We rent filming equipment to production crews and need a small ducted quadcopter that flies a 4K camera indoors, close to actors and sets.
Hirers fly it into walls every day, and our own technicians repair it between jobs.

1. We need 2,000 a year. Factory cost should stay under €150 each without video unit and pack, with all tooling written off in the first year.
2. It is of the 75 mm class (rotor axes 75 mm apart across the diagonal). It must fit a case pocket of 110 × 110 × 75 mm (height last), without pack and with the battery lead folded in.
3. It weighs at most 80 g without pack.
4. It carries the DJI O3 air unit. The transmitter is 30.5 × 32.5 × 14.5 mm and 28 g, with M1.6 threads on a 25.5 mm square in its top; it needs at least 7.4 V, and its case can reach 80 °C. The camera is 20 mm wide and 8.3 g, with two M2 threads a side. A USB-C plug of up to 12.35 × 6.5 mm must go in without dismantling. Video units change often, and a new one must not need new tooling.
5. Camera tilt is set between 0 and 25° with a hand tool.
6. It flies on our two-cell packs: 7.6 V, 450 mAh, 60 × 17 × 13 mm, 28 g, XT30 plug. At an average draw of 65 W it flies for at least 2.5 minutes.
7. Full thrust is at least twice the flying weight.
8. Brushing a wall or a person sideways must not bring the blades into contact.
9. The pack stays put in a 100 g crash forward, backward, sideways or on the belly. The top takes a 30 N push.
10. Common spares fit: flight boards with holes on a 25.5 mm square, and motors with a 1 mm shaft and three M1.4 screws on a 6.6 mm circle. Propellers and motors are changed without soldering.
11. The maker is a small plastics and precision-turning shop. Its moulds open straight, without slides, and its press doesn't reliably fill stiff plastics thinner than 1 mm.

**Design reasoning**

**What each rotor must lift**

At the mass limit the craft flies at 80 + 28 = 108 g, so each rotor carries 0.265 N in hover and 0.53 N at twice the weight. A 40 mm disc has an area of 0.00126 m². The ideal power, T × √(T / (2 × 1.2 × 0.00126)), is 2.5 W in hover and 7 W at double thrust. I assume that small blades reach half of that ideal, so the shaft needs about 5 W and 14 W. At an estimated 31,000 and 44,000 rpm that is 1.5 and 3.0 mN·m.

In a 100 g crash the pack pushes with 0.028 × 981 = 27.5 N, and the video unit with 36 N.

**Fitting ducts and board into a 75 mm square**

Neighbouring rotors stand 53 mm apart. The standard board holes decide the rest. With the board set square, its holes lie 19.5 mm from the rotor axes, inside the ducts. Turned by 45°, they lie on the centre lines, 27.8 mm from the axes, so the board flies as a diamond.

Each board post needs 3.8 mm of room round it for grommet and board ear. A 40 mm propeller with a duct lip of 22.55 mm radius leaves 1.5 mm beyond that. A 45 mm propeller would lift more easily, but its lip, at about 25 mm, would run into the post's room. So 40 mm it is.

**The pack hangs below**

On top, the pack would cover the hot transmitter and raise 28 g above the rotors. Inside, between longer feet, it would lift everything by 10.9 mm and take the height from 65.9 to 76.8 mm, over the pocket's 75. I hang it under a cradle, where it also takes the landings.

Friction alone would let it slide in a crash, so it lies in a bay 1.6 mm deep with a stop at each end and ears at its sides. Two silicone bands, 1.5 mm thick, draw it in with an estimated 18 N each. At 1 mm they would give 24 N together, less than the pack's 27.5 N, and it could drop out for a moment when the frame lands first. The pack goes in less easily for it. The weakest-looking stop is the front bar, 1.6 × 3 mm over 15.2 mm. With the load spread and the ends taken as free, it sees 27.5 × 15.2 / 8 / 2.4 = 22 MPa, about half of what PETG bears.

**One springy frame**

The frame joins ducts, struts, motor pads and board posts in one moulding. At 2,000 a year, each €2,000 of tooling adds €1 to a craft, so a mould must replace a lot of assembly; this one does. Polypropylene bends in a crash and springs back, and it flows into a 0.75 mm duct wall. In polycarbonate our press would want 1 mm, and with the higher density the ducts would weigh about 1.8 times as much.

The ducts flare upward by 13°, which lets them leave a straight-opening mould. Five struts, about 1 mm wide, hold each motor pad. The lip stands 2.8 mm beyond the blade tips, and the wall clears them by 1.5 mm.

**Motors that drive the propeller directly**

A gear stage would add mass and a part to break. An outrunner with an 8 mm stator, wound for 12,000 rpm/V, gives 60 / (2π × 12,000) = 0.8 mN·m per amp. That is 2.0 mN·m lasting at 2.5 A and 4.0 at 5 A, against the 1.5 and 3.0 needed.

We turn the base, cap and ring ourselves and buy wound stators, magnets, shafts and 1 × 3 × 1 mm bearings. The ring is steel, since it carries the magnets' flux; base and cap are aluminium for weight. The propeller hub covers most of the cap's vents, so cooling rests largely on the wash round the bell.

**Blades that our press can fill**

Four polycarbonate blades share the thrust. Aerodynamics asks for thin blades, but the press sets 1 mm. They are 1.3 mm thick where they leave the hub, about 1.1 along most of the span and still 1.0 at the tip, which is 1 mm wide; a tip of 0.4 mm might not fill. That costs some thrust and current. The boss that grips the shaft is 3.6 mm across, which leaves it 1.2 mm of wall, and 1.0 at its lead-in; at 3 mm across it would have 0.9 and 0.7. Seen from above the blades don't overlap, so each hand needs only a plain two-part mould.

**Printing what changes with the camera**

The canopy has windows on its sides, screw wells and cheeks for the camera. A mould would need slides, which we don't have, and would be scrap at the next video unit. So canopy and cradle are filament prints. This, and three moulds in all, is what the cost aim decides.

The canopy is ASA, which softens near 100 °C; PETG gives way at about the 80 °C that the transmitter reaches. Its top is only four corner pads, which leaves the transmitter's cooling lid open. The cradle hangs away from that heat and is PETG.

**Power and wires**

The transmitter needs 7.4 V, and a two-cell pack sags to about 6 V under load. A small step-up board in the cradle's tail gives it 10 V at up to 2 A, behind a 4 A fuse. The flight board holds all four speed controllers, which saves four boards and their wiring. The 20 AWG battery pair is laid out for 9 A mean and 23 A peak, and a tie under the frame's rear rib takes its pull.

Each motor's three wires run twisted beside the diagonal strut to a plug under the board. The harness passes through a notch below the canopy's rear leg. The camera's lead rises in a channel inside the front wall, with slack for the tilt.

**Building and repairing it**

Motors are built first and screwed to their pads from below. The board drops over the posts' pegs on grommets, the motors are plugged in from below, and the cradle follows. Then come the propellers, the canopy with its transmitter, and last the camera.

A propeller lets go of its shaft after a 3 mm lift and is then tilted out; a front one may need the canopy off first. For a motor, two plugs and four screws free the cradle; then, with its propeller off, one plug and three screws free the motor.

**Check against the brief**

1. Cost: not costed, so the €150 isn't shown. Three moulds, printed camera parts and a single flight board serve it, but parts, labour and tooling must be priced before any mould is ordered.
2. Size: met, at 98.1 × 98.1 × 65.9 mm on a 75 mm diagonal, for a pocket of 110 × 110 × 75.
3. Mass: not shown yet. The model has about 70 g, but with bare circuit boards. That leaves 80 − 70.6 = 9.4 g for their components and solder and for the changes named below, so finished boards must be weighed.
4. Video unit: it fits, with 0.3 mm of play round the transmitter and cheeks 20 mm apart for the camera: met. The USB window leaves the largest plug 0.6 mm at each side and 0.25 mm below, so a printed one has to be tried with a plug: to be tested. A new unit needs a new print but no new tooling: met. Cooling is to be tested. At its full 2 A, with the pack at 6 V, the 10 V supply would draw about 3.7 A through a plug rated at 3.5: not met. The plug must have a second contact for the pack, for 3.7 / 2 = 1.9 A in each, and be tested at that. It grows by one 1.5 mm pitch, so set 0.75 mm over it stays as far from the T antenna's tie as now. How its fourth wire leaves the flight board and bends round into the plug has still to be worked out. The 4 A fuse would run at 93% of its rating, where 75% is usual, so it must become a 5 A one.
5. Tilt: met, 0 to 25°, with stops at both ends, set with a 1.3 mm hexagon key.
6. Pack and plug: met, with a bay of 60.4 × 17.4 mm for the pack's 60 × 17, and an XT30. Flight time: to be tested. 3.42 Wh at 65 W lasts 3.2 minutes to empty, and 2.5 with a fifth left in the pack, so there is no slack.
7. Thrust: to be tested on a stand, because of the thick blades.
8. Side contact: met against a flat wall, by the 2.8 mm lip. Nearer the hub the blades stand up to 1.7 mm above the lip, so fingers or loose cloth that reach over it can be hit: not met. The lip must rise by 2 mm and the canopy with it, which makes the craft 65.9 + 2 = 67.9 mm high, still under the pocket's 75. At its 13° the duct would also widen by 2 × tan 13° = 0.5 mm, out of the 1.5 mm beside the posts' room, while a steeper wall would come nearer the blade tips. The ribs between the ducts must rise too, or the mould no longer opens straight. How to share out that room has still to be worked out; fingers and cloth are then to be tested, as is a hard hit that flexes the duct.
9. Crash and push: to be tested. The canopy's front wall, thinned by the lead's channel, has the least margin. On the belly the pack lands first, and the cradle must stop the rest, up to 80 g, with about 78 N. If the frame lands first, say on a ledge, the bands alone hold the pack, with an estimated 2 × 18 = 36 N against its 27.5 N.
10. Spares and repair: the hole patterns, 25.5 and 6.6 mm, and the 1 mm shaft fit: met. The propeller's boss starts 2.9 mm up, so spare motors with shorter shafts are to be tried. Propellers and motors change without soldering; a new flight board needs its leads soldered on.
11. Shop limits: the frame's mould opens straight, since its ducts flare and its ribs and posts taper: met. Under each blade the propeller's hub leans about 0.05 mm the wrong way for its mould: not met. Its draft must be reversed there. The propellers keep to the press's 1 mm, at the blade tips and at the boss's lead-in, where 1.8 − 0.785 = 1.0 mm is left: met. With nothing to spare there, their filling is to be tested.

Two weak spots remain. In a full-throttle climb the motor plugs carry about 4 A a contact, twice their rating, for seconds. They and their sockets must change to a kind rated for that; which one fits under the board and suits common spares is still open. The flight board depends on the propellers' wash and on short bursts to stay cool, which has to be proven in flight.

The model that follows doesn't have the higher lip, the hubs' new draft, the new motor plugs and the video supply's new plug and fuse yet. Next:

1. Redraw ducts, canopy and propeller hubs before any mould is ordered; this holds up the release.
2. Drop a craft with its pack onto a ledge; this holds it up too.
3. Change the video supply's plug and fuse, which can wait for the first test flights.
4. Change the motor plugs and sockets before any full-throttle climb; the release waits for this as well.

design.py (build123d, millimetres) builds the pieces and their assembly, and ends with product, the parts list, where each made piece names the folder of its shop programs. Its other words: bodies: what moves as one, the first standing still; joins: how the copies of a body hold; joints: a tree, each at 0 in the pose drawn; holds_by: the pair that keeps a setting, or hand, or load; stops: copies that meet at the end of a range; cables: drawn only; order: each copy with the way it comes from, and how far; show: about six seconds of the product at work; in_place: wound, tied or threaded where it sits; carries: the load of its use; yearly: how many are made in a year; spec: the ratings, loads, sizes and flows of such a product; drives: what moves each axis; tools: tool points with their payload; balances: it walks, flies, swims or balances; tolerances: datums, sizes and fits that matter, by piece. Part 1 of 2:

FILE: design.py
"""75 mm ducted quadcopter with a 4K camera. The nose points to -y; the craft's own left side is +x."""
import functools
from math import acos, cos, degrees, pi, radians, sin, sqrt, tan

from build123d import *


# ---- Layout
WHEELBASE = 75
ARM = WHEELBASE / 2 / sqrt(2)  # each rotor's x and y
BOARD_HOLES = 25.5  # the standard 25.5 x 25.5 whoop pattern, turned 45 degrees
POST_AT = BOARD_HOLES / sqrt(2)
# name, bearing from the centre, sense seen from above (1: anticlockwise), colour of the wires
ROTORS = [("front right", 225, 1, "black"), ("front left", 315, -1, "#c8102e"), ("rear left", 45, 1, "black"), ("rear right", 135, -1, "#c8102e")]

# ---- Frame
DUCT_BOTTOM, DUCT_TOP, DUCT_R, DUCT_FLARE, DUCT_WALL = 10.2, 16.4, 20.9, 13, 0.75  # DUCT_R: outside, at the lower edge
LIP_R, LIP_BEAD = 22.55, 0.4
PARTING = DUCT_TOP - LIP_BEAD
GUSSET_H, GUSSET_W = 1.2, 3.4
STRUT_ANGLES = (0, 45, 135, 225, 315)  # from the inward diagonal
STRUT_W, STRUT_BLEND, DRAFT = 0.95, 1.5, 0.7
STRUT_UNDER = [(5.8, 0.8), (11, 2.1), (20.5, 9.1)]  # (radius, height): a straight, then an arc
STRUT_OVER = [(5.8, 3), (10, 4), (19.6, 10.1)]
PAD_D, PAD_TOP, FOOT_D, FOOT_H, FOOT_ROUND = 11, 3, 10.8, 0.8, 0.3
PAD_RECESS_D, PAD_RECESS_H, PAD_BORE, PAD_HOLE = 9.4, 1.4, 3.4, 1.6  # the screws end flush with the motor's flange
MOUNT_PCD, MOUNT_ANGLE = 6.6, 60  # standard whoop motor mount: 3 x M1.4 on a 6.6 circle
BRIDGE_AT, BRIDGE_R, BRIDGE_BACK_R, BRIDGE_T, BRIDGE_HALF = 39, 24, 32, 1, 14.5
RIB_T, RIB_TOP, RIB_BOTTOM, RIB_BLEND, RIB_BOSS_D = 1.25, 16.3, 13.2, 1.2, 2.2
POST_D, POST_BOTTOM, POST_TOP, PEG_D, PEG_TOP = 4.2, 5.8, 12.6, 2.8, 16.6  # a peg rises through each grommet, and the canopy is screwed tight on it
POST_PILOT, PILOT_TAPER, PILOT_WAIST = 1.2, 0.1, 9.3
POST_ROOM = (3.3, 3.8)  # radii of the room for board ear and grommet, at the post and at the lip
KEEL_BOTTOM, KEEL_L = 7, 7.5  # the rib that braces each post's lower half

# ---- Motor 0804, 12000 rpm/V; heights from the floor
FLANGE_T, LOBE_R, FLANGE_CORE_D = 1.4, 1.15, 5.2
SHOULDER_D, TUBE_D, TUBE_TOP, TUBE_BORE, SEAT_D = 4.4, 3.77, 10.3, 2.5, 3.02  # the bearings slide in, with retaining compound
MOUNT_THREAD, MOUNT_PITCH, MOUNT_SCREW_L = 1.4, 0.3, 3
BEARING_D, BEARING_W, BEARING_LAND, BEARING_CORNER, BALL_D, BALLS = 3, 1, 1.7, 0.05, 0.6, 6  # ball bearing 681, 1 x 3 x 1
STATOR_D, STATOR_H, STATOR_Z, STATOR_BORE, YOKE_D = 8, 4, 6.3, 3.8, 4.8
TEETH, TOOTH_W, TOOTH_TIP, SLOT_MOUTH = 9, 0.9, 0.3, 0.6
COIL_R, COIL_W, COIL_BELOW, COIL_ABOVE = (2.45, 3.5), 1.7, 1.4, 0.7
BELL_D, BELL_BOTTOM, BELL_TOP = 11.2, 5.7, 12.5
RING_BORE, GROOVE_D, RING_SEAT_D, RING_SEAT_H, RING_TOP, RING_LEAD = 9.5, 9.8, 10.4, 1.8, 11.9, 0.15  # grooves take the magnets, and the seat takes the cap
SKIRT_D, SKIRT_BORE, CAP_CHAMFER, VENTS, VENT_D, VENT_PCD = 10.43, 8.5, 0.3, 6, 2.2, 6.2  # the cap's skirt is pressed into the ring
POLES, MAGNET_T, MAGNET_ARC, GROOVE_ARC, MAGNET_H, BOND = 12, 0.73, 21, 22, 4.2, 0.02  # the magnets leave the ring wall enough for their flux, and at this arc the nine slots hardly cog
SHAFT_D, SHAFT_L, SHAFT_Z, KNURL_D, KNURL_L = 1, 16.5, 1.9, 1.08, 1.1
COLLAR_D, COLLAR_BORE, COLLAR_H, END_PLAY = 1.7, 0.98, 1, 0.05  # a collar is pressed on the shaft at each bearing
SKIRT_Z, CAP_UNDER = STATOR_Z + (STATOR_H + MAGNET_H) / 2, TUBE_TOP + COLLAR_H
EDGE = 0.1
KV, VOLTS = 12000, 7.6
LASTING_AMPS, PEAK_AMPS = 2.5, 5  # a motor's

# ---- Propeller, 40 mm, four blades; heights from the hub's underside
BLADES, HUB_D, HUB_H, HUB_DISH_D, HUB_DISH = 4, 7.2, 5.5, 4, 0.15
HUB_BORE, HUB_RELIEF, HUB_BOSS_D, HUB_WALL, HUB_ROOF = 0.97, 1.15, 3.6, 1, 1.4
HUB_BOSS_Z = 2.9
# radius, leading edge (across, height), trailing edge (across, height), thickness; polycarbonate fills no wall under 1, so a blade keeps that to its tip
BLADE = [(2.2, 1.8, 4.4, -1.7, 1.4, 1.4), (5, 2.8, 4.9, -2.3, 1.5, 1.2), (8, 3.4, 5.1, -2.9, 1.6, 1.15), (11, 3.2, 4.9, -3.5, 1.8, 1.1),
         (14, 2.2, 4.3, -4.1, 2.1, 1.1), (16.4, 0.4, 3.6, -4.5, 2.4, 1.1), (18, -1.8, 3.1, -4.7, 2.6, 1.05), (19.2, -3.7, 2.75, -4.7, 2.7, 1)]
# shares of the chord, from the nose, and of the thickness; the trailing edge is round, so that it fills
AEROFOIL = [(0, 0), (0.02, 0.58), (0.08, 0.94), (0.3, 1), (0.7, 0.99), (0.92, 0.93), (0.98, 0.58), (1, 0)]
CAMBER = 0.05

# ---- Flight board, its grommets and sockets; u and v run along its edges
BOARD_W, BOARD_T, BOARD_Z, BOARD_EAR_R, BOARD_HOLE = 29, 1, 14.1, 2.7, 3.6
BOARD_TURN = 45
GROMMET_D, GROMMET_H = 4.8, PEG_TOP - POST_TOP  # 4.5 high when free; the peg's height sets its squeeze
SOCKET_AT, SOCKET_PINS, SOCKET_PITCH, SOCKET_SIZE, SOCKET_WALL = 12.2, 0.45, 1.25, (3.2, 5.5, 4.2), 0.5  # Molex PicoBlade 53047-0310
PLUG_OUT, PLUG_GRIP = 1.2, 0.04
LEAD_HOLES = {"plus": (12.7, 5.6), "minus": (12.7, 8.6)}
WHIP_HOLE, COAX_SOCKET = (-8.6, 13.2), (-11.8, 6.9)
FEED_HOLES = [(4.4 + 2.1 * k, 13.5) for k in range(3)]  # 10 V, ground, pack
HARNESS_HOLES = [(3.8 + 0.9 * k, 10.7 if k % 2 else 12.05) for k in range(6)]  # staggered, in the order of the transmitter's pins

# ---- Regulator board, in the cradle's tail
REGULATOR_SIZE, REGULATOR_AT, TAPE_SIZE = (14.4, 19, 1), (0, 31.2), (11, 11, 1)
FEED_SOCKET, FEED_SOCKET_AT, FEED_PITCH = (8.25, 6.1, 2), (-1.4, 6), 1.5  # Molex Pico-Lock 504050-0391, facing the tail
FEED_PLUG, FEED_PLUG_OUT = (6.4, 4, 1.3), 1.5  # the part inside the socket, and the grip behind it

# ---- Video unit (DJI O3 air unit) and canopy
UNIT_W, UNIT_L, UNIT_H, UNIT_R, UNIT_HOLES = 30.5, 32.5, 14.5, 2.5, 25.5  # M1.6 on a 25.5 square
UNIT_PLUG, UNIT_PITCH, UNIT_PLUG_X, UNIT_PLUG_Z, UNIT_COAX_X, UNIT_COAX_Z = (7, 5, 2.2), 1, -5.8, 7, 6, 10.5
CANOPY_W, CANOPY_L, CANOPY_BOTTOM, CANOPY_TOP, DECK_T, UNIT_PLAY = 34.5, 35.5, 19.4, 35.8, 1.2, 0.3
CANOPY_TAIL, CANOPY_R = 18.5, 5.2  # the rear wall is the thickest, as it alone leads the rear foot's load to the corners
FOOT_HOLE, UNIT_HOLE, CAMERA_HOLE = 1.6, 2, 2.2
UNIT_Z = CANOPY_TOP - DECK_T - UNIT_H
CORNER_PAD, PAD_SLOPE = (9.8, 10.4), (1.3, 0.7)  # where the four top pads begin, in x and y; the rear pair slope down to the transmitter
CORNER_FACE, CORNER_R, CORNER_CHIN, CHIN_BACK = -17.3, 1.2, 20.8, 0.9  # the front corner posts; below the chin they lean back
BROW_ROOT, BROW_END, BROW_T, BROW_BLEND, CHIN_END = 15, -27.5, 0.9, 1.4, -24.5  # a brow at the top and another at the chin run out from each corner post to its cheek
SCOOP_R, SCOOP_TOP_R, SCOOP_FOOT_R = 3.5, 1, 1.6  # the hollow between the brows, rounded in plan, above and below
FLUTE_X, FLUTE_R, FLUTE_DEPTH, FLUTE_Z = 16.1, 1.8, 0.2, (22.6, 33.1)  # a shallow flute runs down each corner post
SIDE_WINDOW = (6.5, 22.6)  # half length and height of its sill; it passes the largest USB-C plug, 12.35 x 6.5
PROW, LEG_HALF, LEG_ARCH_R = -20.6, 4, 16  # the front wall bows forward and narrows in two arches to its foot
FRONT_WINDOW = [(2.8, 18.5), (3.5, 19.2), (4.6, 20), (10, 25.6)]  # (x, z) of its edge, from the sill to the cheek
LEG_T, LEG_TOP = 1.4, 21.2  # how far the rear leg stands out from the wall, and how high
SIDE_LEG = [(PEG_TOP, 19.8, 4.8), (18.4, 19.1, 5.8), (20.4, 18.4, 6.4), (SIDE_WINDOW[1], 17.9, 6.4)]  # (z, x, half length): each side wall swells toward its foot
HARNESS_WAY, HARNESS_D, REAR_SILL = (4.4, 1.6), 0.6, 6  # width and height of the notch under the rear leg; half width of the sill above it
CAMERA_LEAD_D, CAMERA_LEAD_X, CAMERA_WAY_W = 1.2, 6.6, 5.6  # the camera's lead, where it leaves the transmitter, and the width of its channel in the front wall
CANOPY_FOOT_Z, HEAD_ROOM = PEG_TOP, 3.1  # each foot's screw lies at the bottom of a well
FRONT_FOOT_T, SIDE_FOOT_T, REAR_FOOT_T = 1.8, 1.2, 2.2  # under the screws' heads
CHEEK_T, CHEEK_LEAD = 1.8, 0.4  # the cheeks spring enough to take the camera with no play
CAMERA_HEAD_ROOM = 3.8  # the spot face under each top brow
CHEEK_NOSE = [(-28.4, CANOPY_TOP), (-31.6, 29), (-31.6, 25.3), (BROW_END, CORNER_CHIN), (CHIN_END, CANOPY_BOTTOM)]  # (y, z)
ANTENNA_AT, ANTENNA_SOCKET_R, ANTENNA_SOCKET_H, COAX_D = (16.6, 17.6), 1.85, 2.6, 0.8
ANTENNA_HOLE, ANTENNA_SLOT, BUSH_D, BUSH_BORE = 1.85, 1, 1.95, 0.7  # a silicone bush, 2 x 0.6 when free, is squeezed by a quarter and gives the grip that a stiff print lacks
SLEEVE = [(1.1, 1.6), (1.1, 3.8), (2.15, 4.3), (2.15, 15), (1.2, 17), (1.25, 21.5)]  # (radius, height over the canopy)
TIP_D, TIP_L = 0.55, 8.6
CAMERA_W, CAMERA_H, CAMERA_R, CAMERA_BACK, CAMERA_FRONT = 20, 18.4, 5.5, 7, -5.5  # lengths from the side screws
LENS_D, LENS_FACE, LENS_FACE_D, BEZEL_D, GLASS_D, GLASS_RISE = 19.6, -13, 17.2, 14.4, 13.2, 1.2
CAMERA_SCREWS, CAMERA_THREAD, PIVOT, TILT, TILT_RANGE = 6.2, 2, (0, -26.5, 33.4), 10, (0, 25)  # at 0 a driver passes behind it to the front foot
PIVOT_OVER_LENS = 2.7
CAMERA_HOLES = (PIVOT_OVER_LENS, PIVOT_OVER_LENS - CAMERA_SCREWS)  # the side screws' heights over the lens's axis

# ---- Battery cradle
CRADLE_W, CRADLE_Z, CRADLE_NOSE, LOOP_H, LOOP_DEPTH, LOOP_SLOT, LOOP_R, CRADLE_FLOOR = 18.4, 0.5, 28.6, 5, 3, (15.2, 2.2), 1.4, 1.6
# The pack lies in a bay under the rails: its nose against the loop's lower bar, its tail against a stop, its sides between the ears
PACK_W, PACK_L, PACK_PLAY = 17, 60, 0.4  # 2S 450 mAh, 13 high, sold apart
BED, BAY_START = CRADLE_Z + CRADLE_FLOOR, LOOP_DEPTH - CRADLE_NOSE
BAY_W, BAY_END, STOP_L = PACK_W + PACK_PLAY, BAY_START + PACK_L + PACK_PLAY, 3
RAIL_TOP, NOSE_TOP, RAIL_GAIN, RAIL_ROUND = 4.6, 5.4, 2, 1.6  # where a strap pulls, a rail is that much wider inside, and rounded outside
EAR_W, EAR_FRONT, EAR_R = 23.4, -16, 1.2
YOKE_L, YOKE_T, HAUNCH, SIDE_ARM_W, CUP_D, CUP_H, LEAD_IN = 6.2, 2, 0.8, 5, 4.4, 0.8, 0.3  # each post stands on the flat floor of a cup, on a yoke or a side arm
STRAP_W, STRAP_T, STRAP_Y, STRAP_PLAY = 7, 1.5, (-8.6, 11.2), 0.2  # one on each side of the pack's middle; a finger passes between them to the USB socket
TRAY_T, TRAY_START = 1, 25.2  # the T antenna's lead comes up through the gap before the tray
TEE_AT, TEE_BODY, TEE_SPAN, TEE_SEAT, TEE_TIE_X, TEE_COAX_X = (0, 44.5, 3.5), (2.6, 9), 44, 0.3, 3.4, -3.6  # the tie stands beside the regulator's plug
LEAD_D, LEAD_TIE_Y = 1.8, 33  # 20 AWG in silicone
TIE_W, TIE_T, TIE_HEAD, TIE_PLAY = 1.8, 0.8, (3.2, 2.4), 0.4  # standard 1.8 mm cable tie
TEE_LOOP, LEAD_LOOP = (3.8, TEE_BODY[0]), (2 * LEAD_D, RIB_TOP - DUCT_BOTTOM + LEAD_D)  # what each tie goes round
WHIP_D, WHIP_DROP, WHIP_RUN = 0.6, 6.8, 25  # a quarter wave at 2.4 GHz
XT30_SIZE, XT30_PITCH, XT30_CUP, XT30_Y, SHRINK_L = (10.2, 10.7, 5.2), 5, (2.6, 3), 62, 5.5  # Amass XT30U-M


def polar(r, angle, z=0):
    return Vector(r * cos(radians(angle)), r * sin(radians(angle)), z)


def duct_r(z):
    """Outer radius of the duct's wall at a height."""
    return DUCT_R + (z - DUCT_BOTTOM) * tan(radians(DUCT_FLARE))


def lean(height):
    return height * tan(radians(DRAFT))


# Each motor's place, with its own +x toward the centre; the four posts; the flight board.
MOTORS = [Location(polar(WHEELBASE / 2, bearing), (0, 0, bearing + 180)) for _, bearing, _, _ in ROTORS]
POSTS = [polar(POST_AT, angle) for angle in (270, 0, 90, 180)]
ON_BOARD = Location((0, 0, BOARD_Z), (0, 0, BOARD_TURN))
# The cable ties: one holds the battery lead under the frame's rear rib, one the T antenna on the cradle's tail.
LEAD_TIE_PLACE = Plane((0, LEAD_TIE_Y, RIB_TOP - LEAD_LOOP[1] / 2), x_dir=(1, 0, 0), z_dir=(0, 1, 0)).location
TEE_TIE_PLACE = Plane((TEE_TIE_X, TEE_AT[1] + (TEE_BODY[0] - TEE_LOOP[0]) / 2, TEE_AT[2]), x_dir=(0, 1, 0), z_dir=(1, 0, 0)).location


# ================================================================ Frame

def strut_star():
    """The motor pad with its five struts, seen from above and drafted both ways from the duct's lower edge."""
    more = 2 * lean(DUCT_BOTTOM)
    with BuildPart() as star:
        with BuildSketch(Plane.XY.offset(DUCT_BOTTOM)) as plan:
            Circle((PAD_D + more) / 2)
            for angle in STRUT_ANGLES:
                Rectangle(LIP_R, STRUT_W + more, rotation=angle, align=(Align.MIN, Align.CENTER))
            fillet([v for v in plan.vertices() if Vector(v).length < PAD_D], STRUT_BLEND)
        extrude(amount=DUCT_BOTTOM, taper=DRAFT)
        mirror(about=Plane.XY.offset(DUCT_BOTTOM))
    return star.part


@functools.cache
def duct_unit():
    """One duct with its struts and motor pad; +x points to the frame's centre."""
    skirt, neck = DUCT_BOTTOM - GUSSET_H, DUCT_TOP - 1
    with BuildPart() as skirt_cut:  # leaves a gusset where each strut meets the wall
        Cylinder(LIP_R, DUCT_BOTTOM, align=(Align.CENTER, Align.CENTER, Align.MIN))
        for angle in STRUT_ANGLES:
            with BuildSketch(Plane.YZ.rotated((0, 0, angle)).offset(DUCT_R - 3)):
                with BuildLine():
                    Line((-GUSSET_W / 2, DUCT_BOTTOM), (GUSSET_W / 2, DUCT_BOTTOM))
                    RadiusArc((GUSSET_W / 2, DUCT_BOTTOM), (STRUT_W / 2, skirt + EDGE), -2 * GUSSET_H)
                    Line((STRUT_W / 2, skirt + EDGE), (-STRUT_W / 2, skirt + EDGE))
                    RadiusArc((-STRUT_W / 2, skirt + EDGE), (-GUSSET_W / 2, DUCT_BOTTOM), -2 * GUSSET_H)
                make_face()
            extrude(amount=4, mode=Mode.SUBTRACT)
    with BuildPart() as wall:
        with BuildSketch(Plane.XZ):
            with BuildLine():
                bead = Vector(LIP_R - LIP_BEAD, PARTING)
                Polyline((duct_r(neck) - DUCT_WALL, neck), (duct_r(skirt) - DUCT_WALL, skirt), (duct_r(skirt), skirt), (duct_r(neck), neck), bead + polar(LIP_BEAD, -40))
                crown = CenterArc(bead, LIP_BEAD, -40, 140)
                TangentArc(crown @ 1, (duct_r(neck) - DUCT_WALL, neck), tangent=crown % 1)
            make_face()
        revolve(axis=Axis.Z)
        add(skirt_cut.part, mode=Mode.SUBTRACT)
    star = strut_star()
    with BuildPart() as strut:
        with BuildSketch(Plane.XZ):  # its side view; it runs up the wall as a fading rib
            with BuildLine():
                Polyline(STRUT_UNDER[0], (0, FOOT_H), (0, PAD_TOP), STRUT_OVER[0])
                for root, knee, end in (STRUT_UNDER, STRUT_OVER):
                    TangentArc(knee, end, tangent=Line(root, knee) % 1)
                Polyline(STRUT_OVER[-1], (duct_r(neck) - DUCT_WALL + EDGE, neck), (duct_r(neck) - 2 * EDGE, neck), STRUT_UNDER[-1])
            make_face()
        extrude(amount=2 * STRUT_BLEND, both=True)
    with BuildPart() as unit:
        with BuildSketch(Plane.XY.offset(FOOT_H)):
            Circle(STRUT_OVER[0][0])
        extrude(amount=PAD_TOP - FOOT_H)
        for angle in STRUT_ANGLES:
            add(strut.part, rotation=(0, 0, angle))
        add(star, mode=Mode.INTERSECT)
        add(wall.part)
        with BuildSketch():
            Circle(FOOT_D / 2)
        extrude(amount=PAD_RECESS_H)
        fillet(unit.edges().group_by(Axis.Z)[0], FOOT_ROUND)
        with BuildSketch():
            Circle(PAD_RECESS_D / 2)
        extrude(amount=PAD_RECESS_H, mode=Mode.SUBTRACT)
        with BuildSketch():
            Circle(PAD_BORE / 2)
            with PolarLocations(MOUNT_PCD / 2, 3, MOUNT_ANGLE):
                Circle(PAD_HOLE / 2)
        extrude(amount=PAD_TOP, mode=Mode.SUBTRACT)
    return unit.part


def rib(outline, plane):
    """A rib whose side view stands on that upright plane; it thins downward."""
    with BuildPart() as body:
        with BuildSketch(plane):
            Polygon(*outline, align=None)
        extrude(amount=RIB_T, both=True)
        with BuildSketch(Plane(plane.origin, x_dir=plane.z_dir, z_dir=-plane.x_dir)):
            Polygon((RIB_T / 2, RIB_TOP), (-RIB_T / 2, RIB_TOP), (lean(RIB_TOP) - RIB_T / 2, 0), (RIB_T / 2 - lean(RIB_TOP), 0), align=None)
        extrude(amount=WHEELBASE, both=True, mode=Mode.INTERSECT)
    return body.part


@functools.cache
def rib_blend():
    """The four blends where two ribs cross."""
    reach = RIB_T / 2 - EDGE + RIB_BLEND
    with BuildPart() as blend:
        with BuildSketch(Plane.XY.offset(RIB_TOP)):
            Rectangle(2 * reach, 2 * reach)
        extrude(amount=RIB_BOTTOM - RIB_TOP)
        with Locations((0, 0, RIB_BOTTOM)):
            with GridLocations(2 * reach, 2 * reach, 2, 2):
                Cone(RIB_BLEND + lean(RIB_TOP - RIB_BOTTOM), RIB_BLEND, RIB_TOP - RIB_BOTTOM, align=(Align.CENTER, Align.CENTER, Align.MIN), mode=Mode.SUBTRACT)
    return blend.part


@functools.cache
def link_unit(spine_bottom):
    """What joins two ducts: the outer bridge, a cross of ribs, and a board post on its own rib."""
    across = lambda y, half, bottom: rib([(-half, bottom), (half, bottom), (half, RIB_TOP), (-half, RIB_TOP)], Plane.XZ.offset(y))
    spine = [(RIB_T / 2 - BRIDGE_AT, spine_bottom), (-POST_AT - KEEL_L, spine_bottom), (-POST_AT - POST_D / 2, KEEL_BOTTOM), (-POST_AT, KEEL_BOTTOM), (-POST_AT, RIB_TOP), (RIB_T / 2 - BRIDGE_AT, RIB_TOP)]
    ribs, blend = [across(ARM, 6, RIB_BOTTOM), across(POST_AT, 8.5, DUCT_BOTTOM), rib(spine, Plane.YZ)], rib_blend()
    tall = RIB_TOP - DUCT_BOTTOM
    up = (Align.CENTER, Align.CENTER, Align.MIN)
    with BuildPart() as link:
        with Locations((0, BRIDGE_T - BRIDGE_AT - BRIDGE_BACK_R, DUCT_BOTTOM)):
            Cone(BRIDGE_BACK_R - lean(tall), BRIDGE_BACK_R, tall, align=up)
        with Locations((0, -ARM, 0), (0, 3 * EDGE - BRIDGE_AT, 0)):
            add(blend)
        with Locations((0, -BRIDGE_AT - BRIDGE_R, DUCT_BOTTOM)):
            Cone(BRIDGE_R + lean(tall), BRIDGE_R, tall, align=up, mode=Mode.SUBTRACT)
        with Locations((0, -BRIDGE_AT, 0)):
            Box(2 * BRIDGE_HALF, 2 * BRIDGE_R, DUCT_TOP, align=up, mode=Mode.INTERSECT)
        add(ribs)
        with Locations((0, -ARM, RIB_TOP)):
            Cylinder(RIB_BOSS_D / 2, 2 * EDGE, align=up)
        with Locations((-ARM, -ARM, 0), (ARM, -ARM, 0)):  # all ends inside the ducts' walls
            Cone(duct_r(0) - 2 * EDGE, duct_r(DUCT_TOP) - 2 * EDGE, DUCT_TOP, align=up, mode=Mode.SUBTRACT)
        with Locations((0, -POST_AT, POST_TOP)):
            Cone(*POST_ROOM, DUCT_TOP - POST_TOP, align=up, mode=Mode.SUBTRACT)
            Cone(PEG_D / 2 + lean(GROMMET_H) / 2, PEG_D / 2 - lean(GROMMET_H) / 2, GROMMET_H, align=up)
        with Locations((0, -POST_AT, POST_BOTTOM)):
            Cone(POST_D / 2 - lean(POST_TOP - POST_BOTTOM), POST_D / 2, POST_TOP - POST_BOTTOM, align=up)
        with BuildSketch(Plane.XZ.offset(POST_AT)):  # the pilot hole is cored from both ends
            r = POST_PILOT / 2
            Polygon((0, POST_BOTTOM), (r, POST_BOTTOM), (r - PILOT_TAPER / 2, PILOT_WAIST), (r, PEG_TOP), (0, PEG_TOP), align=None)
        revolve(axis=Axis((0, -POST_AT, 0), (0, 0, 1)), mode=Mode.SUBTRACT)
    return link.part


def make_frame():
    duct, end_link, side_link = duct_unit(), link_unit(DUCT_BOTTOM), link_unit(RIB_BOTTOM)
    with BuildPart() as frame:
        with Locations(*MOTORS):
            add(duct)
        with PolarLocations(0, 2):  # the ribs to nose and tail are as deep as the bridges
            add(end_link)
        with PolarLocations(0, 2, 90):
            add(side_link)
    return frame.part


# ================================================================ Propellers

def camber_point(row, hand, s):
    """The blade's middle surface at one radius; s runs from 0 at the trailing edge to 1 at the leading edge."""
    r, lead_y, lead_z, trail_y, trail_z, _ = row
    chord = lead_y - trail_y
    return Vector(r, hand * (trail_y + chord * s), trail_z + (lead_z - trail_z) * s + 4 * CAMBER * chord * s * (1 - s))


def blade_section(row, hand):
    """An aerofoil, laid off above and below the camber line; it starts and ends on its underside."""
    chord = camber_point(row, hand, 1) - camber_point(row, hand, 0)
    half = Vector(0, 0, row[-1] / 2 * chord.length / abs(chord.Y))
    round_it = [*AEROFOIL, *[(back, -share) for back, share in AEROFOIL[-2:0:-1]]]
    outline = [camber_point(row, hand, 1 - back) + half * share for back, share in round_it]
    steps = [acos(1 - 2 * back) if share >= 0 else 2 * pi - acos(1 - 2 * back) for back, share in round_it]
    return Face(Wire(Edge.make_spline([*outline[-3:], *outline[:-3]], periodic=True, parameters=[*[step - 2 * pi for step in steps[-3:]], *steps[:-2]])))


def propeller(hand):
    sections = [blade_section(row, hand) for row in BLADE]
    with BuildPart() as blade:
        loft(sections)
    core = HUB_H - HUB_ROOF
    with BuildPart() as prop:
        with BuildSketch(Plane.XZ):
            Polygon((0, 0), (HUB_D / 2, 0), (HUB_D / 2 - lean(HUB_H), HUB_H), (HUB_DISH_D / 2, HUB_H), (HUB_DISH_D / 2 - HUB_DISH, HUB_H - HUB_DISH), (0, HUB_H - HUB_DISH), align=None)
        revolve(axis=Axis.Z)
        with PolarLocations(0, BLADES):
            add(blade.part)
        with BuildSketch(Plane.XZ):  # the hub is cored from below; its bore has a lead-in
            Polygon((0, 0), (HUB_D / 2 - HUB_WALL, 0), (HUB_D / 2 - HUB_WALL - lean(core), core), (HUB_BOSS_D / 2 + lean(core - HUB_BOSS_Z), core), (HUB_BOSS_D / 2, HUB_BOSS_Z),
                    (HUB_BORE / 2 + LEAD_IN, HUB_BOSS_Z), (HUB_BORE / 2 - EDGE, HUB_BOSS_Z + 2 * LEAD_IN), (0, HUB_BOSS_Z + 2 * LEAD_IN), align=None)
        revolve(axis=Axis.Z, mode=Mode.SUBTRACT)
        with BuildSketch():  # four flats act as crush ribs: they grip the 1 mm shaft and give without splitting the boss
            Rectangle(HUB_BORE, HUB_BORE)
            Rectangle(HUB_RELIEF, HUB_RELIEF, rotation=45, mode=Mode.INTERSECT)
        extrude(amount=HUB_H, mode=Mode.SUBTRACT)
    return prop.part


def make_propeller_ccw():
    return propeller(1)


def make_propeller_cw():
    return propeller(-1)


# ================================================================ Motors

def flange_plan():
    with BuildSketch() as plan:
        Circle(FLANGE_CORE_D / 2)
        with PolarLocations(MOUNT_PCD / 4, 3, MOUNT_ANGLE):
            SlotCenterToCenter(MOUNT_PCD / 2, 2 * LOBE_R)
        fillet([v for v in plan.vertices() if abs(Vector(v).length - FLANGE_CORE_D / 2) < 0.01 and abs(v.Y) > 0.01], 1.2)
    return plan.sketch


def make_motor_base():
    top, seat = TUBE_TOP - PAD_TOP, STATOR_Z - PAD_TOP
    plan = flange_plan()
    with BuildPart() as base:
        extrude(plan, amount=FLANGE_T)
        with BuildSketch(Plane.XZ):
            Polygon((0, 0), (SHOULDER_D / 2, 0), (SHOULDER_D / 2, seat), (TUBE_D / 2, seat), (TUBE_D / 2, top - EDGE), (TUBE_D / 2 - EDGE, top), (0, top), align=None)
        revolve(axis=Axis.Z)
        with BuildSketch(Plane.XZ):  # a seat for a 681 bearing at each end
            r, bore = SEAT_D / 2, TUBE_BORE / 2
            Polygon((0, 0), (r + EDGE, 0), (r, EDGE), (r, BEARING_W), (bore, BEARING_W), (bore, top - BEARING_W), (r, top - BEARING_W), (r, top - EDGE), (r + EDGE, top), (0, top), align=None)
        revolve(axis=Axis.Z, mode=Mode.SUBTRACT)
        with PolarLocations(MOUNT_PCD / 2, 3, MOUNT_ANGLE):
            Hole(MOUNT_THREAD / 2)
    return base.part


def make_stator():
    with BuildPart() as stator:
        with BuildSketch():
            Circle(STATOR_D / 2)
            Circle(STATOR_D / 2 - TOOTH_TIP, mode=Mode.SUBTRACT)
            with PolarLocations(STATOR_D / 2, TEETH, 180 / TEETH):
                Rectangle(4 * TOOTH_TIP, SLOT_MOUTH, mode=Mode.SUBTRACT)
            with PolarLocations(0, TEETH):
                Rectangle(STATOR_D / 2 - TOOTH_TIP / 2, TOOTH_W, align=(Align.MIN, Align.CENTER))
            Circle(YOKE_D / 2)
            Circle(STATOR_BORE / 2, mode=Mode.SUBTRACT)
        extrude(amount=STATOR_H)
        chamfer(stator.edges().filter_by(GeomType.CIRCLE).group_by(SortBy.RADIUS)[0], 0.15)
    return stator.part


def make_winding():
    with BuildPart() as coil:
        with BuildSketch(Plane.YZ.offset(COIL_R[0])):
            with Locations((0, (STATOR_H + COIL_ABOVE - COIL_BELOW) / 2)):
                SlotOverall(STATOR_H + COIL_ABOVE + COIL_BELOW, COIL_W, rotation=90)
            with Locations((0, STATOR_H / 2)):
                Rectangle(TOOTH_W, STATOR_H, mode=Mode.SUBTRACT)
        extrude(amount=COIL_R[1] - COIL_R[0])
    with BuildPart() as winding:
        with PolarLocations(0, TEETH):
            add(coil.part)
        with Locations((0, 0, 0.4 - COIL_BELOW)):  # the links from coil to coil
            Torus(COIL_R[1] - EDGE, 0.3)
    return winding.part


def make_bell_cap():
    under, rim, top = CAP_UNDER - SKIRT_Z, RING_TOP - SKIRT_Z, BELL_TOP - SKIRT_Z
    with BuildPart() as cap:
        with BuildSketch(Plane.XZ):  # the rim stops on the ring, and the magnets stop on the skirt
            Polygon((0, under), (SKIRT_BORE / 2, under), (SKIRT_BORE / 2, 0), (SKIRT_D / 2 - RING_LEAD, 0), (SKIRT_D / 2, RING_LEAD), (SKIRT_D / 2, rim),
                    (BELL_D / 2, rim), (BELL_D / 2, top - CAP_CHAMFER), (BELL_D / 2 - CAP_CHAMFER, top), (0, top), align=None)
        revolve(axis=Axis.Z)
        Hole(SHAFT_D / 2)
        with PolarLocations(VENT_PCD / 2, VENTS):
            Hole(VENT_D / 2)
    return cap.part


def make_rotor_ring():
    height, seat = RING_TOP - BELL_BOTTOM, RING_SEAT_D / 2
    with BuildPart() as groove:  # a shallow groove places each magnet
        with BuildSketch(Plane.XZ.rotated((0, 0, (MAGNET_ARC - GROOVE_ARC) / 2))):
            with Locations((GROOVE_D / 2, 0)):
                Rectangle(MAGNET_T, height - RING_SEAT_H, align=(Align.MAX, Align.MIN))
        revolve(axis=Axis.Z, revolution_arc=GROOVE_ARC)
    with BuildPart() as ring:
        with BuildSketch(Plane.XZ):
            Polygon((RING_BORE / 2, 0), (BELL_D / 2, 0), (BELL_D / 2, height), (seat + RING_LEAD, height), (seat, height - RING_LEAD), (seat, height - RING_SEAT_H), (RING_BORE / 2, height - RING_SEAT_H), align=None)
        revolve(axis=Axis.Z)
        with PolarLocations(0, POLES):
            add(groove.part, mode=Mode.SUBTRACT)
    return ring.part


def make_magnet():
    with BuildPart() as magnet:
        with BuildSketch(Plane.XZ):
            with Locations((GROOVE_D / 2 - BOND, 0)):
                Rectangle(MAGNET_T, MAGNET_H, align=(Align.MAX, Align.CENTER))
        revolve(axis=Axis.Z, revolution_arc=MAGNET_ARC)
    return magnet.part


def make_shaft():
    with BuildPart() as shaft:
        Cylinder(SHAFT_D / 2, SHAFT_L, align=(Align.CENTER, Align.CENTER, Align.MIN))
        chamfer(shaft.edges().group_by(Axis.Z)[0] + shaft.edges().group_by(Axis.Z)[-1], EDGE)
        with BuildSketch(Plane.XY.offset(BELL_TOP - EDGE - SHAFT_Z)):  # a straight knurl bites into the cap; it is drawn as a plain band
            Circle(KNURL_D / 2)
        extrude(amount=KNURL_L, dir=(0, 0, -1))
    return shaft.part


def plain_ring(outer, bore, height):
    with BuildPart() as ring:
        with BuildSketch():
            Circle(outer / 2)
            Circle(bore / 2, mode=Mode.SUBTRACT)
        extrude(amount=height)
    return ring.part


def make_bearing_inner():
    with BuildPart() as ring:
        add(plain_ring(BEARING_LAND, SHAFT_D, BEARING_W))
        with Locations((0, 0, BEARING_W / 2)):
            Torus((BEARING_D + SHAFT_D) / 4, BALL_D / 2 + 0.01, mode=Mode.SUBTRACT)
    return ring.part


def make_bearing_outer():
    """With its balls and two shields."""
    with BuildPart() as ring:
        add(plain_ring(BEARING_D, BEARING_LAND + EDGE, BEARING_W))
        chamfer(ring.edges().filter_by(GeomType.CIRCLE).group_by(SortBy.RADIUS)[-1], BEARING_CORNER)
        with Locations((0, 0, 0), (0, 0, BEARING_W)):
            Cylinder(TUBE_BORE / 2, EDGE, mode=Mode.SUBTRACT)
        with Locations((0, 0, BEARING_W / 2)):
            Cylinder(TUBE_BORE / 2, BALL_D + EDGE, mode=Mode.SUBTRACT)
            with PolarLocations((BEARING_D + SHAFT_D) / 4, BALLS, 15):
                Sphere(BALL_D / 2, rotation=(0, 90, 0))
    return ring.part


def make_shaft_collar():
    with BuildPart() as collar:
        add(plain_ring(COLLAR_D, COLLAR_BORE, COLLAR_H))
        chamfer(collar.edges().filter_by(GeomType.CIRCLE).group_by(SortBy.RADIUS)[0], BEARING_CORNER)
    return collar.part


# ================================================================ Screws

def screw(d, length, head_d, head_h, crown, socket=0):
    """Its head bears on z = 0; it has a cross recess, or a hexagon socket of that size."""
    with BuildPart() as body:
        with BuildSketch(Plane.XZ):
            with BuildLine():
                Polyline((d / 3, head_h), (0, head_h), (0, -length), (d / 2 - 0.2, -length), (d / 2, 0.2 - length), (d / 2, 0), (head_d / 2, 0), (head_d / 2, head_h - crown))
                TangentArc((d / 3, head_h), (head_d / 2, head_h - crown), tangent=(1, 0))
            make_face()
        revolve(axis=Axis.Z)
        with BuildSketch(Plane.XY.offset(head_h)):
            if socket:
                RegularPolygon(socket / 2, 6, major_radius=False)
            else:
                Rectangle(d, d / 4)
                Rectangle(d / 4, d)
        extrude(amount=-0.7 * head_h, mode=Mode.SUBTRACT)
    return body.part


def make_motor_screw():
    return screw(MOUNT_THREAD, MOUNT_SCREW_L, 2.5, 0.8, 0.3)


def make_unit_screw():
    return screw(1.6, 4, 2.8, 0.6, 0.3)


def make_camera_screw():
    return screw(CAMERA_THREAD, 4, 3.5, 1.1, 0.8, socket=1.3)


def make_canopy_screw():
    return screw(1.4, 8, 2.6, 0.6, 0.3)


def make_cradle_screw():
    return screw(1.4, 5, 2.7, 1, 0.4)


# ================================================================ Boards, sockets and plugs

def board_plan():
    with BuildSketch() as plan:
        Rectangle(BOARD_W, BOARD_W)
        with GridLocations(BOARD_W, BOARD_W, 2, 2):
            Rectangle(2, 2, mode=Mode.SUBTRACT)
        with GridLocations(BOARD_HOLES, BOARD_HOLES, 2, 2):
            Circle(BOARD_EAR_R)
        fillet([v for v in plan.vertices() if abs(max(abs(v.X), abs(v.Y)) - BOARD_W / 2) < 0.01 and min(abs(v.X), abs(v.Y)) < BOARD_HOLES / 2], 1)
    return plan.sketch


def make_flight_board():
    plan = board_plan()
    with BuildPart() as board:
        extrude(plan, amount=BOARD_T)
        with GridLocations(BOARD_HOLES, BOARD_HOLES, 2, 2):
            Hole(BOARD_HOLE / 2)
    return board.part


def make_regulator_board():
    with BuildPart() as board:
        with BuildSketch():
            RectangleRounded(*REGULATOR_SIZE[:2], 1)
        extrude(amount=REGULATOR_SIZE[2])
    return board.part


def make_foam_tape():
    with BuildPart() as tape:
        Box(*TAPE_SIZE, align=(Align.CENTER, Align.CENTER, Align.MIN))
    return tape.part


def make_grommet():
    with BuildPart() as grommet:
        add(plain_ring(GROMMET_D, PEG_D, GROMMET_H))
        fillet(grommet.edges().filter_by(GeomType.CIRCLE).group_by(SortBy.RADIUS)[-1], 0.5)
        with BuildSketch(Plane.XY.offset(BOARD_Z - POST_TOP)):
            Circle(GROMMET_D)
            Circle(BOARD_HOLE / 2, mode=Mode.SUBTRACT)
        extrude(amount=BOARD_T, mode=Mode.SUBTRACT)
    return grommet.part


def plug_plan(grip=0):
    """The motor plug's section, with the two ribs that key it."""
    with BuildSketch() as plan:
        Rectangle(SOCKET_SIZE[0] - 2 * SOCKET_WALL, SOCKET_SIZE[1] - 2 * SOCKET_WALL + grip)
        with Locations((SOCKET_SIZE[0] / 2, 0)):
            with GridLocations(0, 2 * SOCKET_PITCH, 1, 2):
                Rectangle(2 * SOCKET_WALL, SOCKET_WALL, align=(Align.MAX, Align.CENTER))
    return plan.sketch


def make_motor_socket():
    """It hangs under the board, which lies on z = 0."""
    room = Plane.XY.offset(-1) * plug_plan()
    with BuildPart() as socket:
        Box(*SOCKET_SIZE, align=(Align.CENTER, Align.CENTER, Align.MAX))
        extrude(room, amount=SOCKET_SIZE[2], dir=(0, 0, -1), mode=Mode.SUBTRACT)
        with Locations((SOCKET_PINS, 0, -1)):
            with GridLocations(0, SOCKET_PITCH, 1, 3):
                Box(0.3, 0.3, 2, align=(Align.CENTER, Align.CENTER, Align.MAX))
    return socket.part


def make_motor_plug():
    section = Plane.XY.offset(-1) * plug_plan(PLUG_GRIP)
    with BuildPart() as plug:
        extrude(section, amount=SOCKET_SIZE[2] - 1, dir=(0, 0, -1))
        with Locations((0, 0, -SOCKET_SIZE[2])):
            Box(SOCKET_SIZE[0] - SOCKET_WALL, SOCKET_SIZE[1] - SOCKET_WALL, PLUG_OUT, align=(Align.CENTER, Align.CENTER, Align.MAX))
        with Locations((SOCKET_PINS, 0, -1)):
            with GridLocations(0, SOCKET_PITCH, 1, 3):
                Box(0.3, 0.3, 2.2, align=(Align.CENTER, Align.CENTER, Align.MAX), mode=Mode.SUBTRACT)
    return plug.part


def make_regulator_socket():
    """It lies on the board, which is z = 0, and its mouth is at +y."""
    with BuildPart() as socket:
        Box(*FEED_SOCKET, align=(Align.CENTER, Align.CENTER, Align.MIN))
        with Locations((0, FEED_SOCKET[1] / 2, FEED_SOCKET[2] / 2)):
            Box(*FEED_PLUG, align=(Align.CENTER, Align.MAX, Align.CENTER), mode=Mode.SUBTRACT)
    return socket.part


def make_regulator_plug():
    with BuildPart() as plug:
        with Locations((0, FEED_SOCKET[1] / 2, FEED_SOCKET[2] / 2)):
            Box(FEED_PLUG[0] + PLUG_GRIP, *FEED_PLUG[1:], align=(Align.CENTER, Align.MAX, Align.CENTER))
            Box(FEED_PLUG[0] + SOCKET_WALL, FEED_PLUG_OUT, FEED_SOCKET[2] - 2 * EDGE, align=(Align.CENTER, Align.MIN, Align.CENTER))
    return plug.part


def make_battery_plug():
    """XT30, male: two pins in a shroud that is round on one side and square on the other."""
    w, length, h = XT30_SIZE
    with BuildPart() as plug:
        with BuildSketch(Plane.XZ) as outside:
            Rectangle(w, h)
            fillet(outside.vertices().group_by(Axis.X)[0], h / 2 - 0.4)
        extrude(amount=-length)
        with BuildSketch(Plane.XZ.offset(-length)) as inside:
            Rectangle(w - 1.2, h - 1.2)
            fillet(inside.vertices().group_by(Axis.X)[0], h / 2 - 1)
            with GridLocations(XT30_PITCH, 0, 2, 1):
                Circle(1, mode=Mode.SUBTRACT)
        extrude(amount=6, mode=Mode.SUBTRACT)
        with BuildSketch(Plane.XZ):
            with GridLocations(XT30_PITCH, 0, 2, 1):
                Circle(XT30_CUP[0] / 2)
        extrude(amount=XT30_CUP[1])
    return plug.part


def make_plug_sleeve():
    """Heat-shrink over a solder cup and the end of its lead."""
    cup, lead, step, wall = XT30_CUP[0] / 2, LEAD_D / 2, XT30_CUP[1], 0.3
    with BuildPart() as sleeve:
        with BuildSketch():
            inside = [(cup - EDGE / 2, 0), (cup - EDGE / 2, -step), (lead, -step - 1), (lead, -SHRINK_L)]
            Polygon(*inside, *[(r + wall, y) for r, y in inside[::-1]], align=None)
        revolve(axis=Axis.Y)
    return sleeve.part


def tie_loop(size, more=0):
    return RectangleRounded(size[0] + 2 * more, size[1] + 2 * more, LEAD_D / 2 + more, mode=Mode.PRIVATE)


def cable_tie(size):
    """Drawn tight round z and trimmed; its head lies at +x."""
    with BuildPart() as tie:
        with BuildSketch():
            add(tie_loop(size, TIE_T))
            add(tie_loop(size), mode=Mode.SUBTRACT)
        extrude(amount=TIE_W / 2, both=True)
        with Locations((size[0] / 2 + TIE_T - EDGE / 2, 0, 0)):
            Box(TIE_HEAD[1], TIE_HEAD[1], TIE_HEAD[0], align=(Align.MIN, Align.CENTER, Align.CENTER))
    return tie.part


def make_cable_tie():
    return cable_tie(TEE_LOOP)


def make_lead_tie():
    return cable_tie(LEAD_LOOP)


def strap_room(more=0):
    """What a strap goes round: both rails, from the bed to their top."""
    with BuildSketch(Plane.XZ) as room:
        with Locations((0, BED - more)):
            Rectangle(PACK_W + 2 * more, RAIL_TOP - BED + 2 * more, align=(Align.CENTER, Align.MIN))
        fillet(room.vertices().group_by(Axis.Y)[-1], RAIL_ROUND + more)
        fillet(room.vertices().group_by(Axis.Y)[0], LEAD_IN + more)
    return room.sketch


def make_battery_strap():
    """An endless silicone band, at rest round the rails. The pack stretches it by two thirds, and each band draws the pack into its bay with about 18 N."""
    section = strap_room(STRAP_T) - strap_room()
    with BuildPart() as strap:
        extrude(section, amount=STRAP_W / 2, both=True)
    return strap.part


def make_tee_antenna():
    with BuildPart() as tee:
        Cylinder(TEE_BODY[0] / 2, TEE_BODY[1], rotation=(0, 90, 0))
        Cylinder(0.6, TEE_SPAN, rotation=(0, 90, 0))
    return tee.part


def make_wire_antenna():
    with BuildPart() as whip:
        with BuildLine():
            FilletPolyline((0, 0, 0), (0, 0, -WHIP_DROP), (-WHIP_RUN, 0, -WHIP_DROP), radius=2)
        with BuildSketch():
            Circle(WHIP_D / 2)
        sweep()
    return whip.part

# ================================================================ Video unit

def make_transmitter():
    with BuildPart() as unit:
        with BuildSketch():
            RectangleRounded(UNIT_W, UNIT_L, UNIT_R)
        extrude(amount=UNIT_H)
        chamfer(unit.edges().group_by(Axis.Z)[0] + unit.edges().group_by(Axis.Z)[-1], 0.4)
        with BuildSketch(Plane.XY.offset(3), Plane.XY.offset(UNIT_H - 3)):  # seams of the two heat-spreading lids
            RectangleRounded(UNIT_W + 1, UNIT_L + 1, UNIT_R)
            RectangleRounded(UNIT_W - 0.5, UNIT_L - 0.5, UNIT_R - 0.25, mode=Mode.SUBTRACT)
        extrude(amount=0.3, mode=Mode.SUBTRACT)
        with BuildSketch(Plane.XY.offset(UNIT_H)):  # cooling grooves
            with GridLocations(2.4, 0, 7, 1):
                SlotOverall(22, 1, rotation=90)
        extrude(amount=-0.4, mode=Mode.SUBTRACT)
        with Locations((0, 0, UNIT_H)):
            with GridLocations(UNIT_HOLES, UNIT_HOLES, 2, 2):
                Hole(0.8, 4)
        with BuildSketch(Plane.YZ.offset(UNIT_W / 2)):  # USB-C socket and card slot
            with Locations((0, 6)):
                SlotOverall(8.4, 2.6)
                Rectangle(6.7, 0.7, mode=Mode.SUBTRACT)
            with Locations((0, 9.6)):
                Rectangle(11.4, 1)
        extrude(amount=-6, mode=Mode.SUBTRACT)
        with BuildSketch(Plane.YZ.offset(-UNIT_W / 2)):  # link button and lamp
            with Locations((-2, 7.5)):
                Circle(1.4)
                Circle(1.1, mode=Mode.SUBTRACT)
            with Locations((2.5, 7.5)):
                Circle(0.5)
        extrude(amount=0.6, mode=Mode.SUBTRACT)
        with Locations((UNIT_PLUG_X, UNIT_L / 2, UNIT_PLUG_Z)):  # harness socket
            Box(UNIT_PLUG[0], 2 * (UNIT_PLUG[1] - 1), UNIT_PLUG[2], mode=Mode.SUBTRACT)
        with BuildSketch(Plane.XZ.offset(-UNIT_L / 2)):  # the two antenna ports
            with Locations((-UNIT_COAX_X, UNIT_COAX_Z), (UNIT_COAX_X, UNIT_COAX_Z)):
                Circle(0.7)
        extrude(amount=0.5, mode=Mode.SUBTRACT)
    return unit.part


def make_harness_plug():
    with BuildPart() as plug:
        Box(UNIT_PLUG[0] + PLUG_GRIP, *UNIT_PLUG[1:], align=(Align.CENTER, Align.MAX, Align.CENTER))
        Box(UNIT_PLUG[0] + 1, 1, UNIT_PLUG[2] + 0.6, align=(Align.CENTER, Align.MAX, Align.CENTER))
    return plug.part


def make_camera():
    """It looks along -y; the origin lies on the lens's axis, between the side screws."""
    with BuildPart() as camera:
        with BuildSketch(Plane.XZ.offset(-CAMERA_BACK)):
            RectangleRounded(CAMERA_W, CAMERA_H, CAMERA_R)
        extrude(amount=CAMERA_BACK - CAMERA_FRONT)
        chamfer(camera.edges().group_by(Axis.Y)[0] + camera.edges().group_by(Axis.Y)[-1], 0.7)
        with BuildSketch():  # lens barrel, guard ring, bezel and the flat seat behind the glass
            f = LENS_FACE
            Polygon((0, CAMERA_FRONT), (BEZEL_D / 2 + 1, CAMERA_FRONT), (BEZEL_D / 2 + 1, f + 5.5), (LENS_D / 2, f + 4.5), (LENS_D / 2, f + 1.6), (LENS_D / 2 - 0.6, f + 0.8),
                    (LENS_FACE_D / 2 + 0.3, f + 0.8), (LENS_FACE_D / 2, f), (BEZEL_D / 2 + 0.3, f), (BEZEL_D / 2, f + 0.5), (BEZEL_D / 2 - 0.2, f + 0.1),
                    (GLASS_D / 2, f + 0.1), (GLASS_D / 2, f + 1), (0, f + 1), align=None)
        revolve(axis=Axis.Y)
        for side in (1, -1):
            with BuildSketch(Plane.YZ.offset(side * CAMERA_W / 2)):
                with Locations(*[(0, z) for z in CAMERA_HOLES]):
                    Circle(CAMERA_THREAD / 2)
            extrude(amount=-3 * side, mode=Mode.SUBTRACT)
    return camera.part


def make_lens():
    """The front glass, with the rings of the elements behind it."""
    r, f = GLASS_D / 2, LENS_FACE
    with BuildPart() as lens:
        with BuildSketch():
            with BuildLine():
                Polyline((0, f - GLASS_RISE), (0, f + 1), (r, f + 1), (r, f + 0.2))
                TangentArc((0, f - GLASS_RISE), (r, f + 0.2), tangent=(1, 0))
            make_face()
            for ring in (0.8, 2.1, 2.7):
                with Locations((ring, f - GLASS_RISE + (GLASS_RISE + 0.2) * (ring / r) ** 2)):
                    Circle(0.12, mode=Mode.SUBTRACT)
        revolve(axis=Axis.Y)
    return lens.part


def make_video_antenna():
    """A sleeve dipole in heat-shrink on the end of its coaxial lead; z = 0 is the canopy's top."""
    with BuildPart() as antenna:
        with BuildSketch(Plane.XZ) as outline:
            Polygon((0, -ANTENNA_SOCKET_H), (COAX_D / 2, -ANTENNA_SOCKET_H), (COAX_D / 2, SLEEVE[0][1]), *SLEEVE, (0, SLEEVE[-1][1]), align=None)
            fillet([v for v in outline.vertices() if abs(v.Y - SLEEVE[3][1]) < 0.01 or abs(v.Y - SLEEVE[4][1]) < 0.01], 2)
            fillet([v for v in outline.vertices() if abs(v.Y - SLEEVE[1][1]) < 0.01 or abs(v.Y - SLEEVE[2][1]) < 0.01], 0.5)
        revolve(axis=Axis.Z)
    return antenna.part


def make_antenna_bush():
    return plain_ring(BUSH_D, BUSH_BORE, ANTENNA_SOCKET_H)


def make_antenna_tip():
    with BuildPart() as tip:
        Cylinder(TIP_D / 2, TIP_L, align=(Align.CENTER, Align.CENTER, Align.MIN))
    return tip.part


# ================================================================ Printed pieces

def lower_screw(tilt):
    """(y, z) of the camera's lower screws at a tilt."""
    return PIVOT[1] - CAMERA_SCREWS * sin(radians(tilt)), PIVOT[2] - CAMERA_SCREWS * cos(radians(tilt))


def corner_plan(z, face, brow_end):
    """A front corner post with the brow that runs out to the cheek, at one height."""
    inner, outer, half_w = CAMERA_W / 2, CAMERA_W / 2 + CHEEK_T, CANOPY_W / 2
    with BuildSketch(Plane.XY.offset(z)) as plan:
        Polygon((inner + CHEEK_LEAD, brow_end), (outer, brow_end), (BROW_ROOT, face), (half_w, face), (half_w, 0), (inner + CHEEK_LEAD, 0), align=None)
        root, corner = plan.vertices().filter_by_position(Axis.Y, face - EDGE, face + EDGE).sort_by(Axis.X)
        fillet(root, BROW_BLEND)
        fillet(plan.vertices().sort_by_distance(corner)[0], CORNER_R)
    return plan.sketch


def canopy_corner():
    """The front corner at +x: a post, scooped out between two brows."""
    outer = CAMERA_W / 2 + CHEEK_T
    bottom, chin = corner_plan(CANOPY_BOTTOM, CORNER_FACE + CHIN_BACK, CHIN_END), corner_plan(CORNER_CHIN, CORNER_FACE, BROW_END)
    with BuildPart() as scoop:
        with BuildSketch(Plane.XY.offset(CORNER_CHIN)):
            with Locations((outer, CORNER_FACE)):
                RectangleRounded(CAMERA_W, CAMERA_W, SCOOP_R, align=(Align.MIN, Align.MAX))
        extrude(amount=CANOPY_TOP - BROW_T - CORNER_CHIN)
        fillet(scoop.edges().group_by(Axis.Z)[-1], SCOOP_TOP_R)
        fillet(scoop.edges().group_by(Axis.Z)[0], SCOOP_FOOT_R)
    with BuildPart() as flute:
        with Locations((FLUTE_X, CORNER_FACE + FLUTE_DEPTH - FLUTE_R, FLUTE_Z[0] - FLUTE_R)):
            Cylinder(FLUTE_R, FLUTE_Z[1] - FLUTE_Z[0] + 2 * FLUTE_R, rotation=(0, 0, -90), align=(Align.CENTER, Align.CENTER, Align.MIN))
        fillet(flute.edges().filter_by(GeomType.CIRCLE), FLUTE_R - EDGE)
    with BuildPart() as corner:
        loft([bottom, chin], ruled=True)
        extrude(chin, amount=CANOPY_TOP - CORNER_CHIN)
        add([scoop.part, flute.part], mode=Mode.SUBTRACT)
    return corner.part


def canopy_cheek():
    """The cheek at +x; a chamfer along its nose leads the camera in."""
    inner = CAMERA_W / 2
    with BuildPart() as cheek:
        with BuildSketch(Plane.YZ.offset(inner)):
            Polygon((-CORNER_PAD[1], CANOPY_TOP), *CHEEK_NOSE, (-CORNER_PAD[1], CANOPY_BOTTOM), align=None)
        extrude(amount=CHEEK_T)
        chamfer([edge for edge in cheek.edges().group_by(Axis.X)[0] if edge.center().Y < BROW_END], CHEEK_LEAD)
    return cheek.part


def canopy_prow():
    """The front wall between the cheeks: bowed in plan, and a V from the front."""
    inner, half_l = CAMERA_W / 2, CANOPY_L / 2
    with BuildPart() as prow:
        with BuildSketch(Plane.XY.offset(CANOPY_FOOT_Z)):
            with BuildLine():
                bow = ThreePointArc((-inner, -half_l), (0, PROW), (inner, -half_l))
                Polyline(bow @ 1, (inner, 0), (-inner, 0), bow @ 0)
            make_face()
        extrude(amount=CANOPY_TOP - CANOPY_FOOT_Z)
        with BuildSketch(Plane.XZ):
            with BuildLine():
                arch = RadiusArc((LEG_HALF, CANOPY_FOOT_Z), (inner, CANOPY_BOTTOM), LEG_ARCH_R)
                Polyline(arch @ 1, *FRONT_WINDOW[::-1], (0, FRONT_WINDOW[0][1]), (0, CANOPY_FOOT_Z), arch @ 0)
            make_face()
        extrude(amount=CANOPY_L, mode=Mode.INTERSECT)
    return prow.part
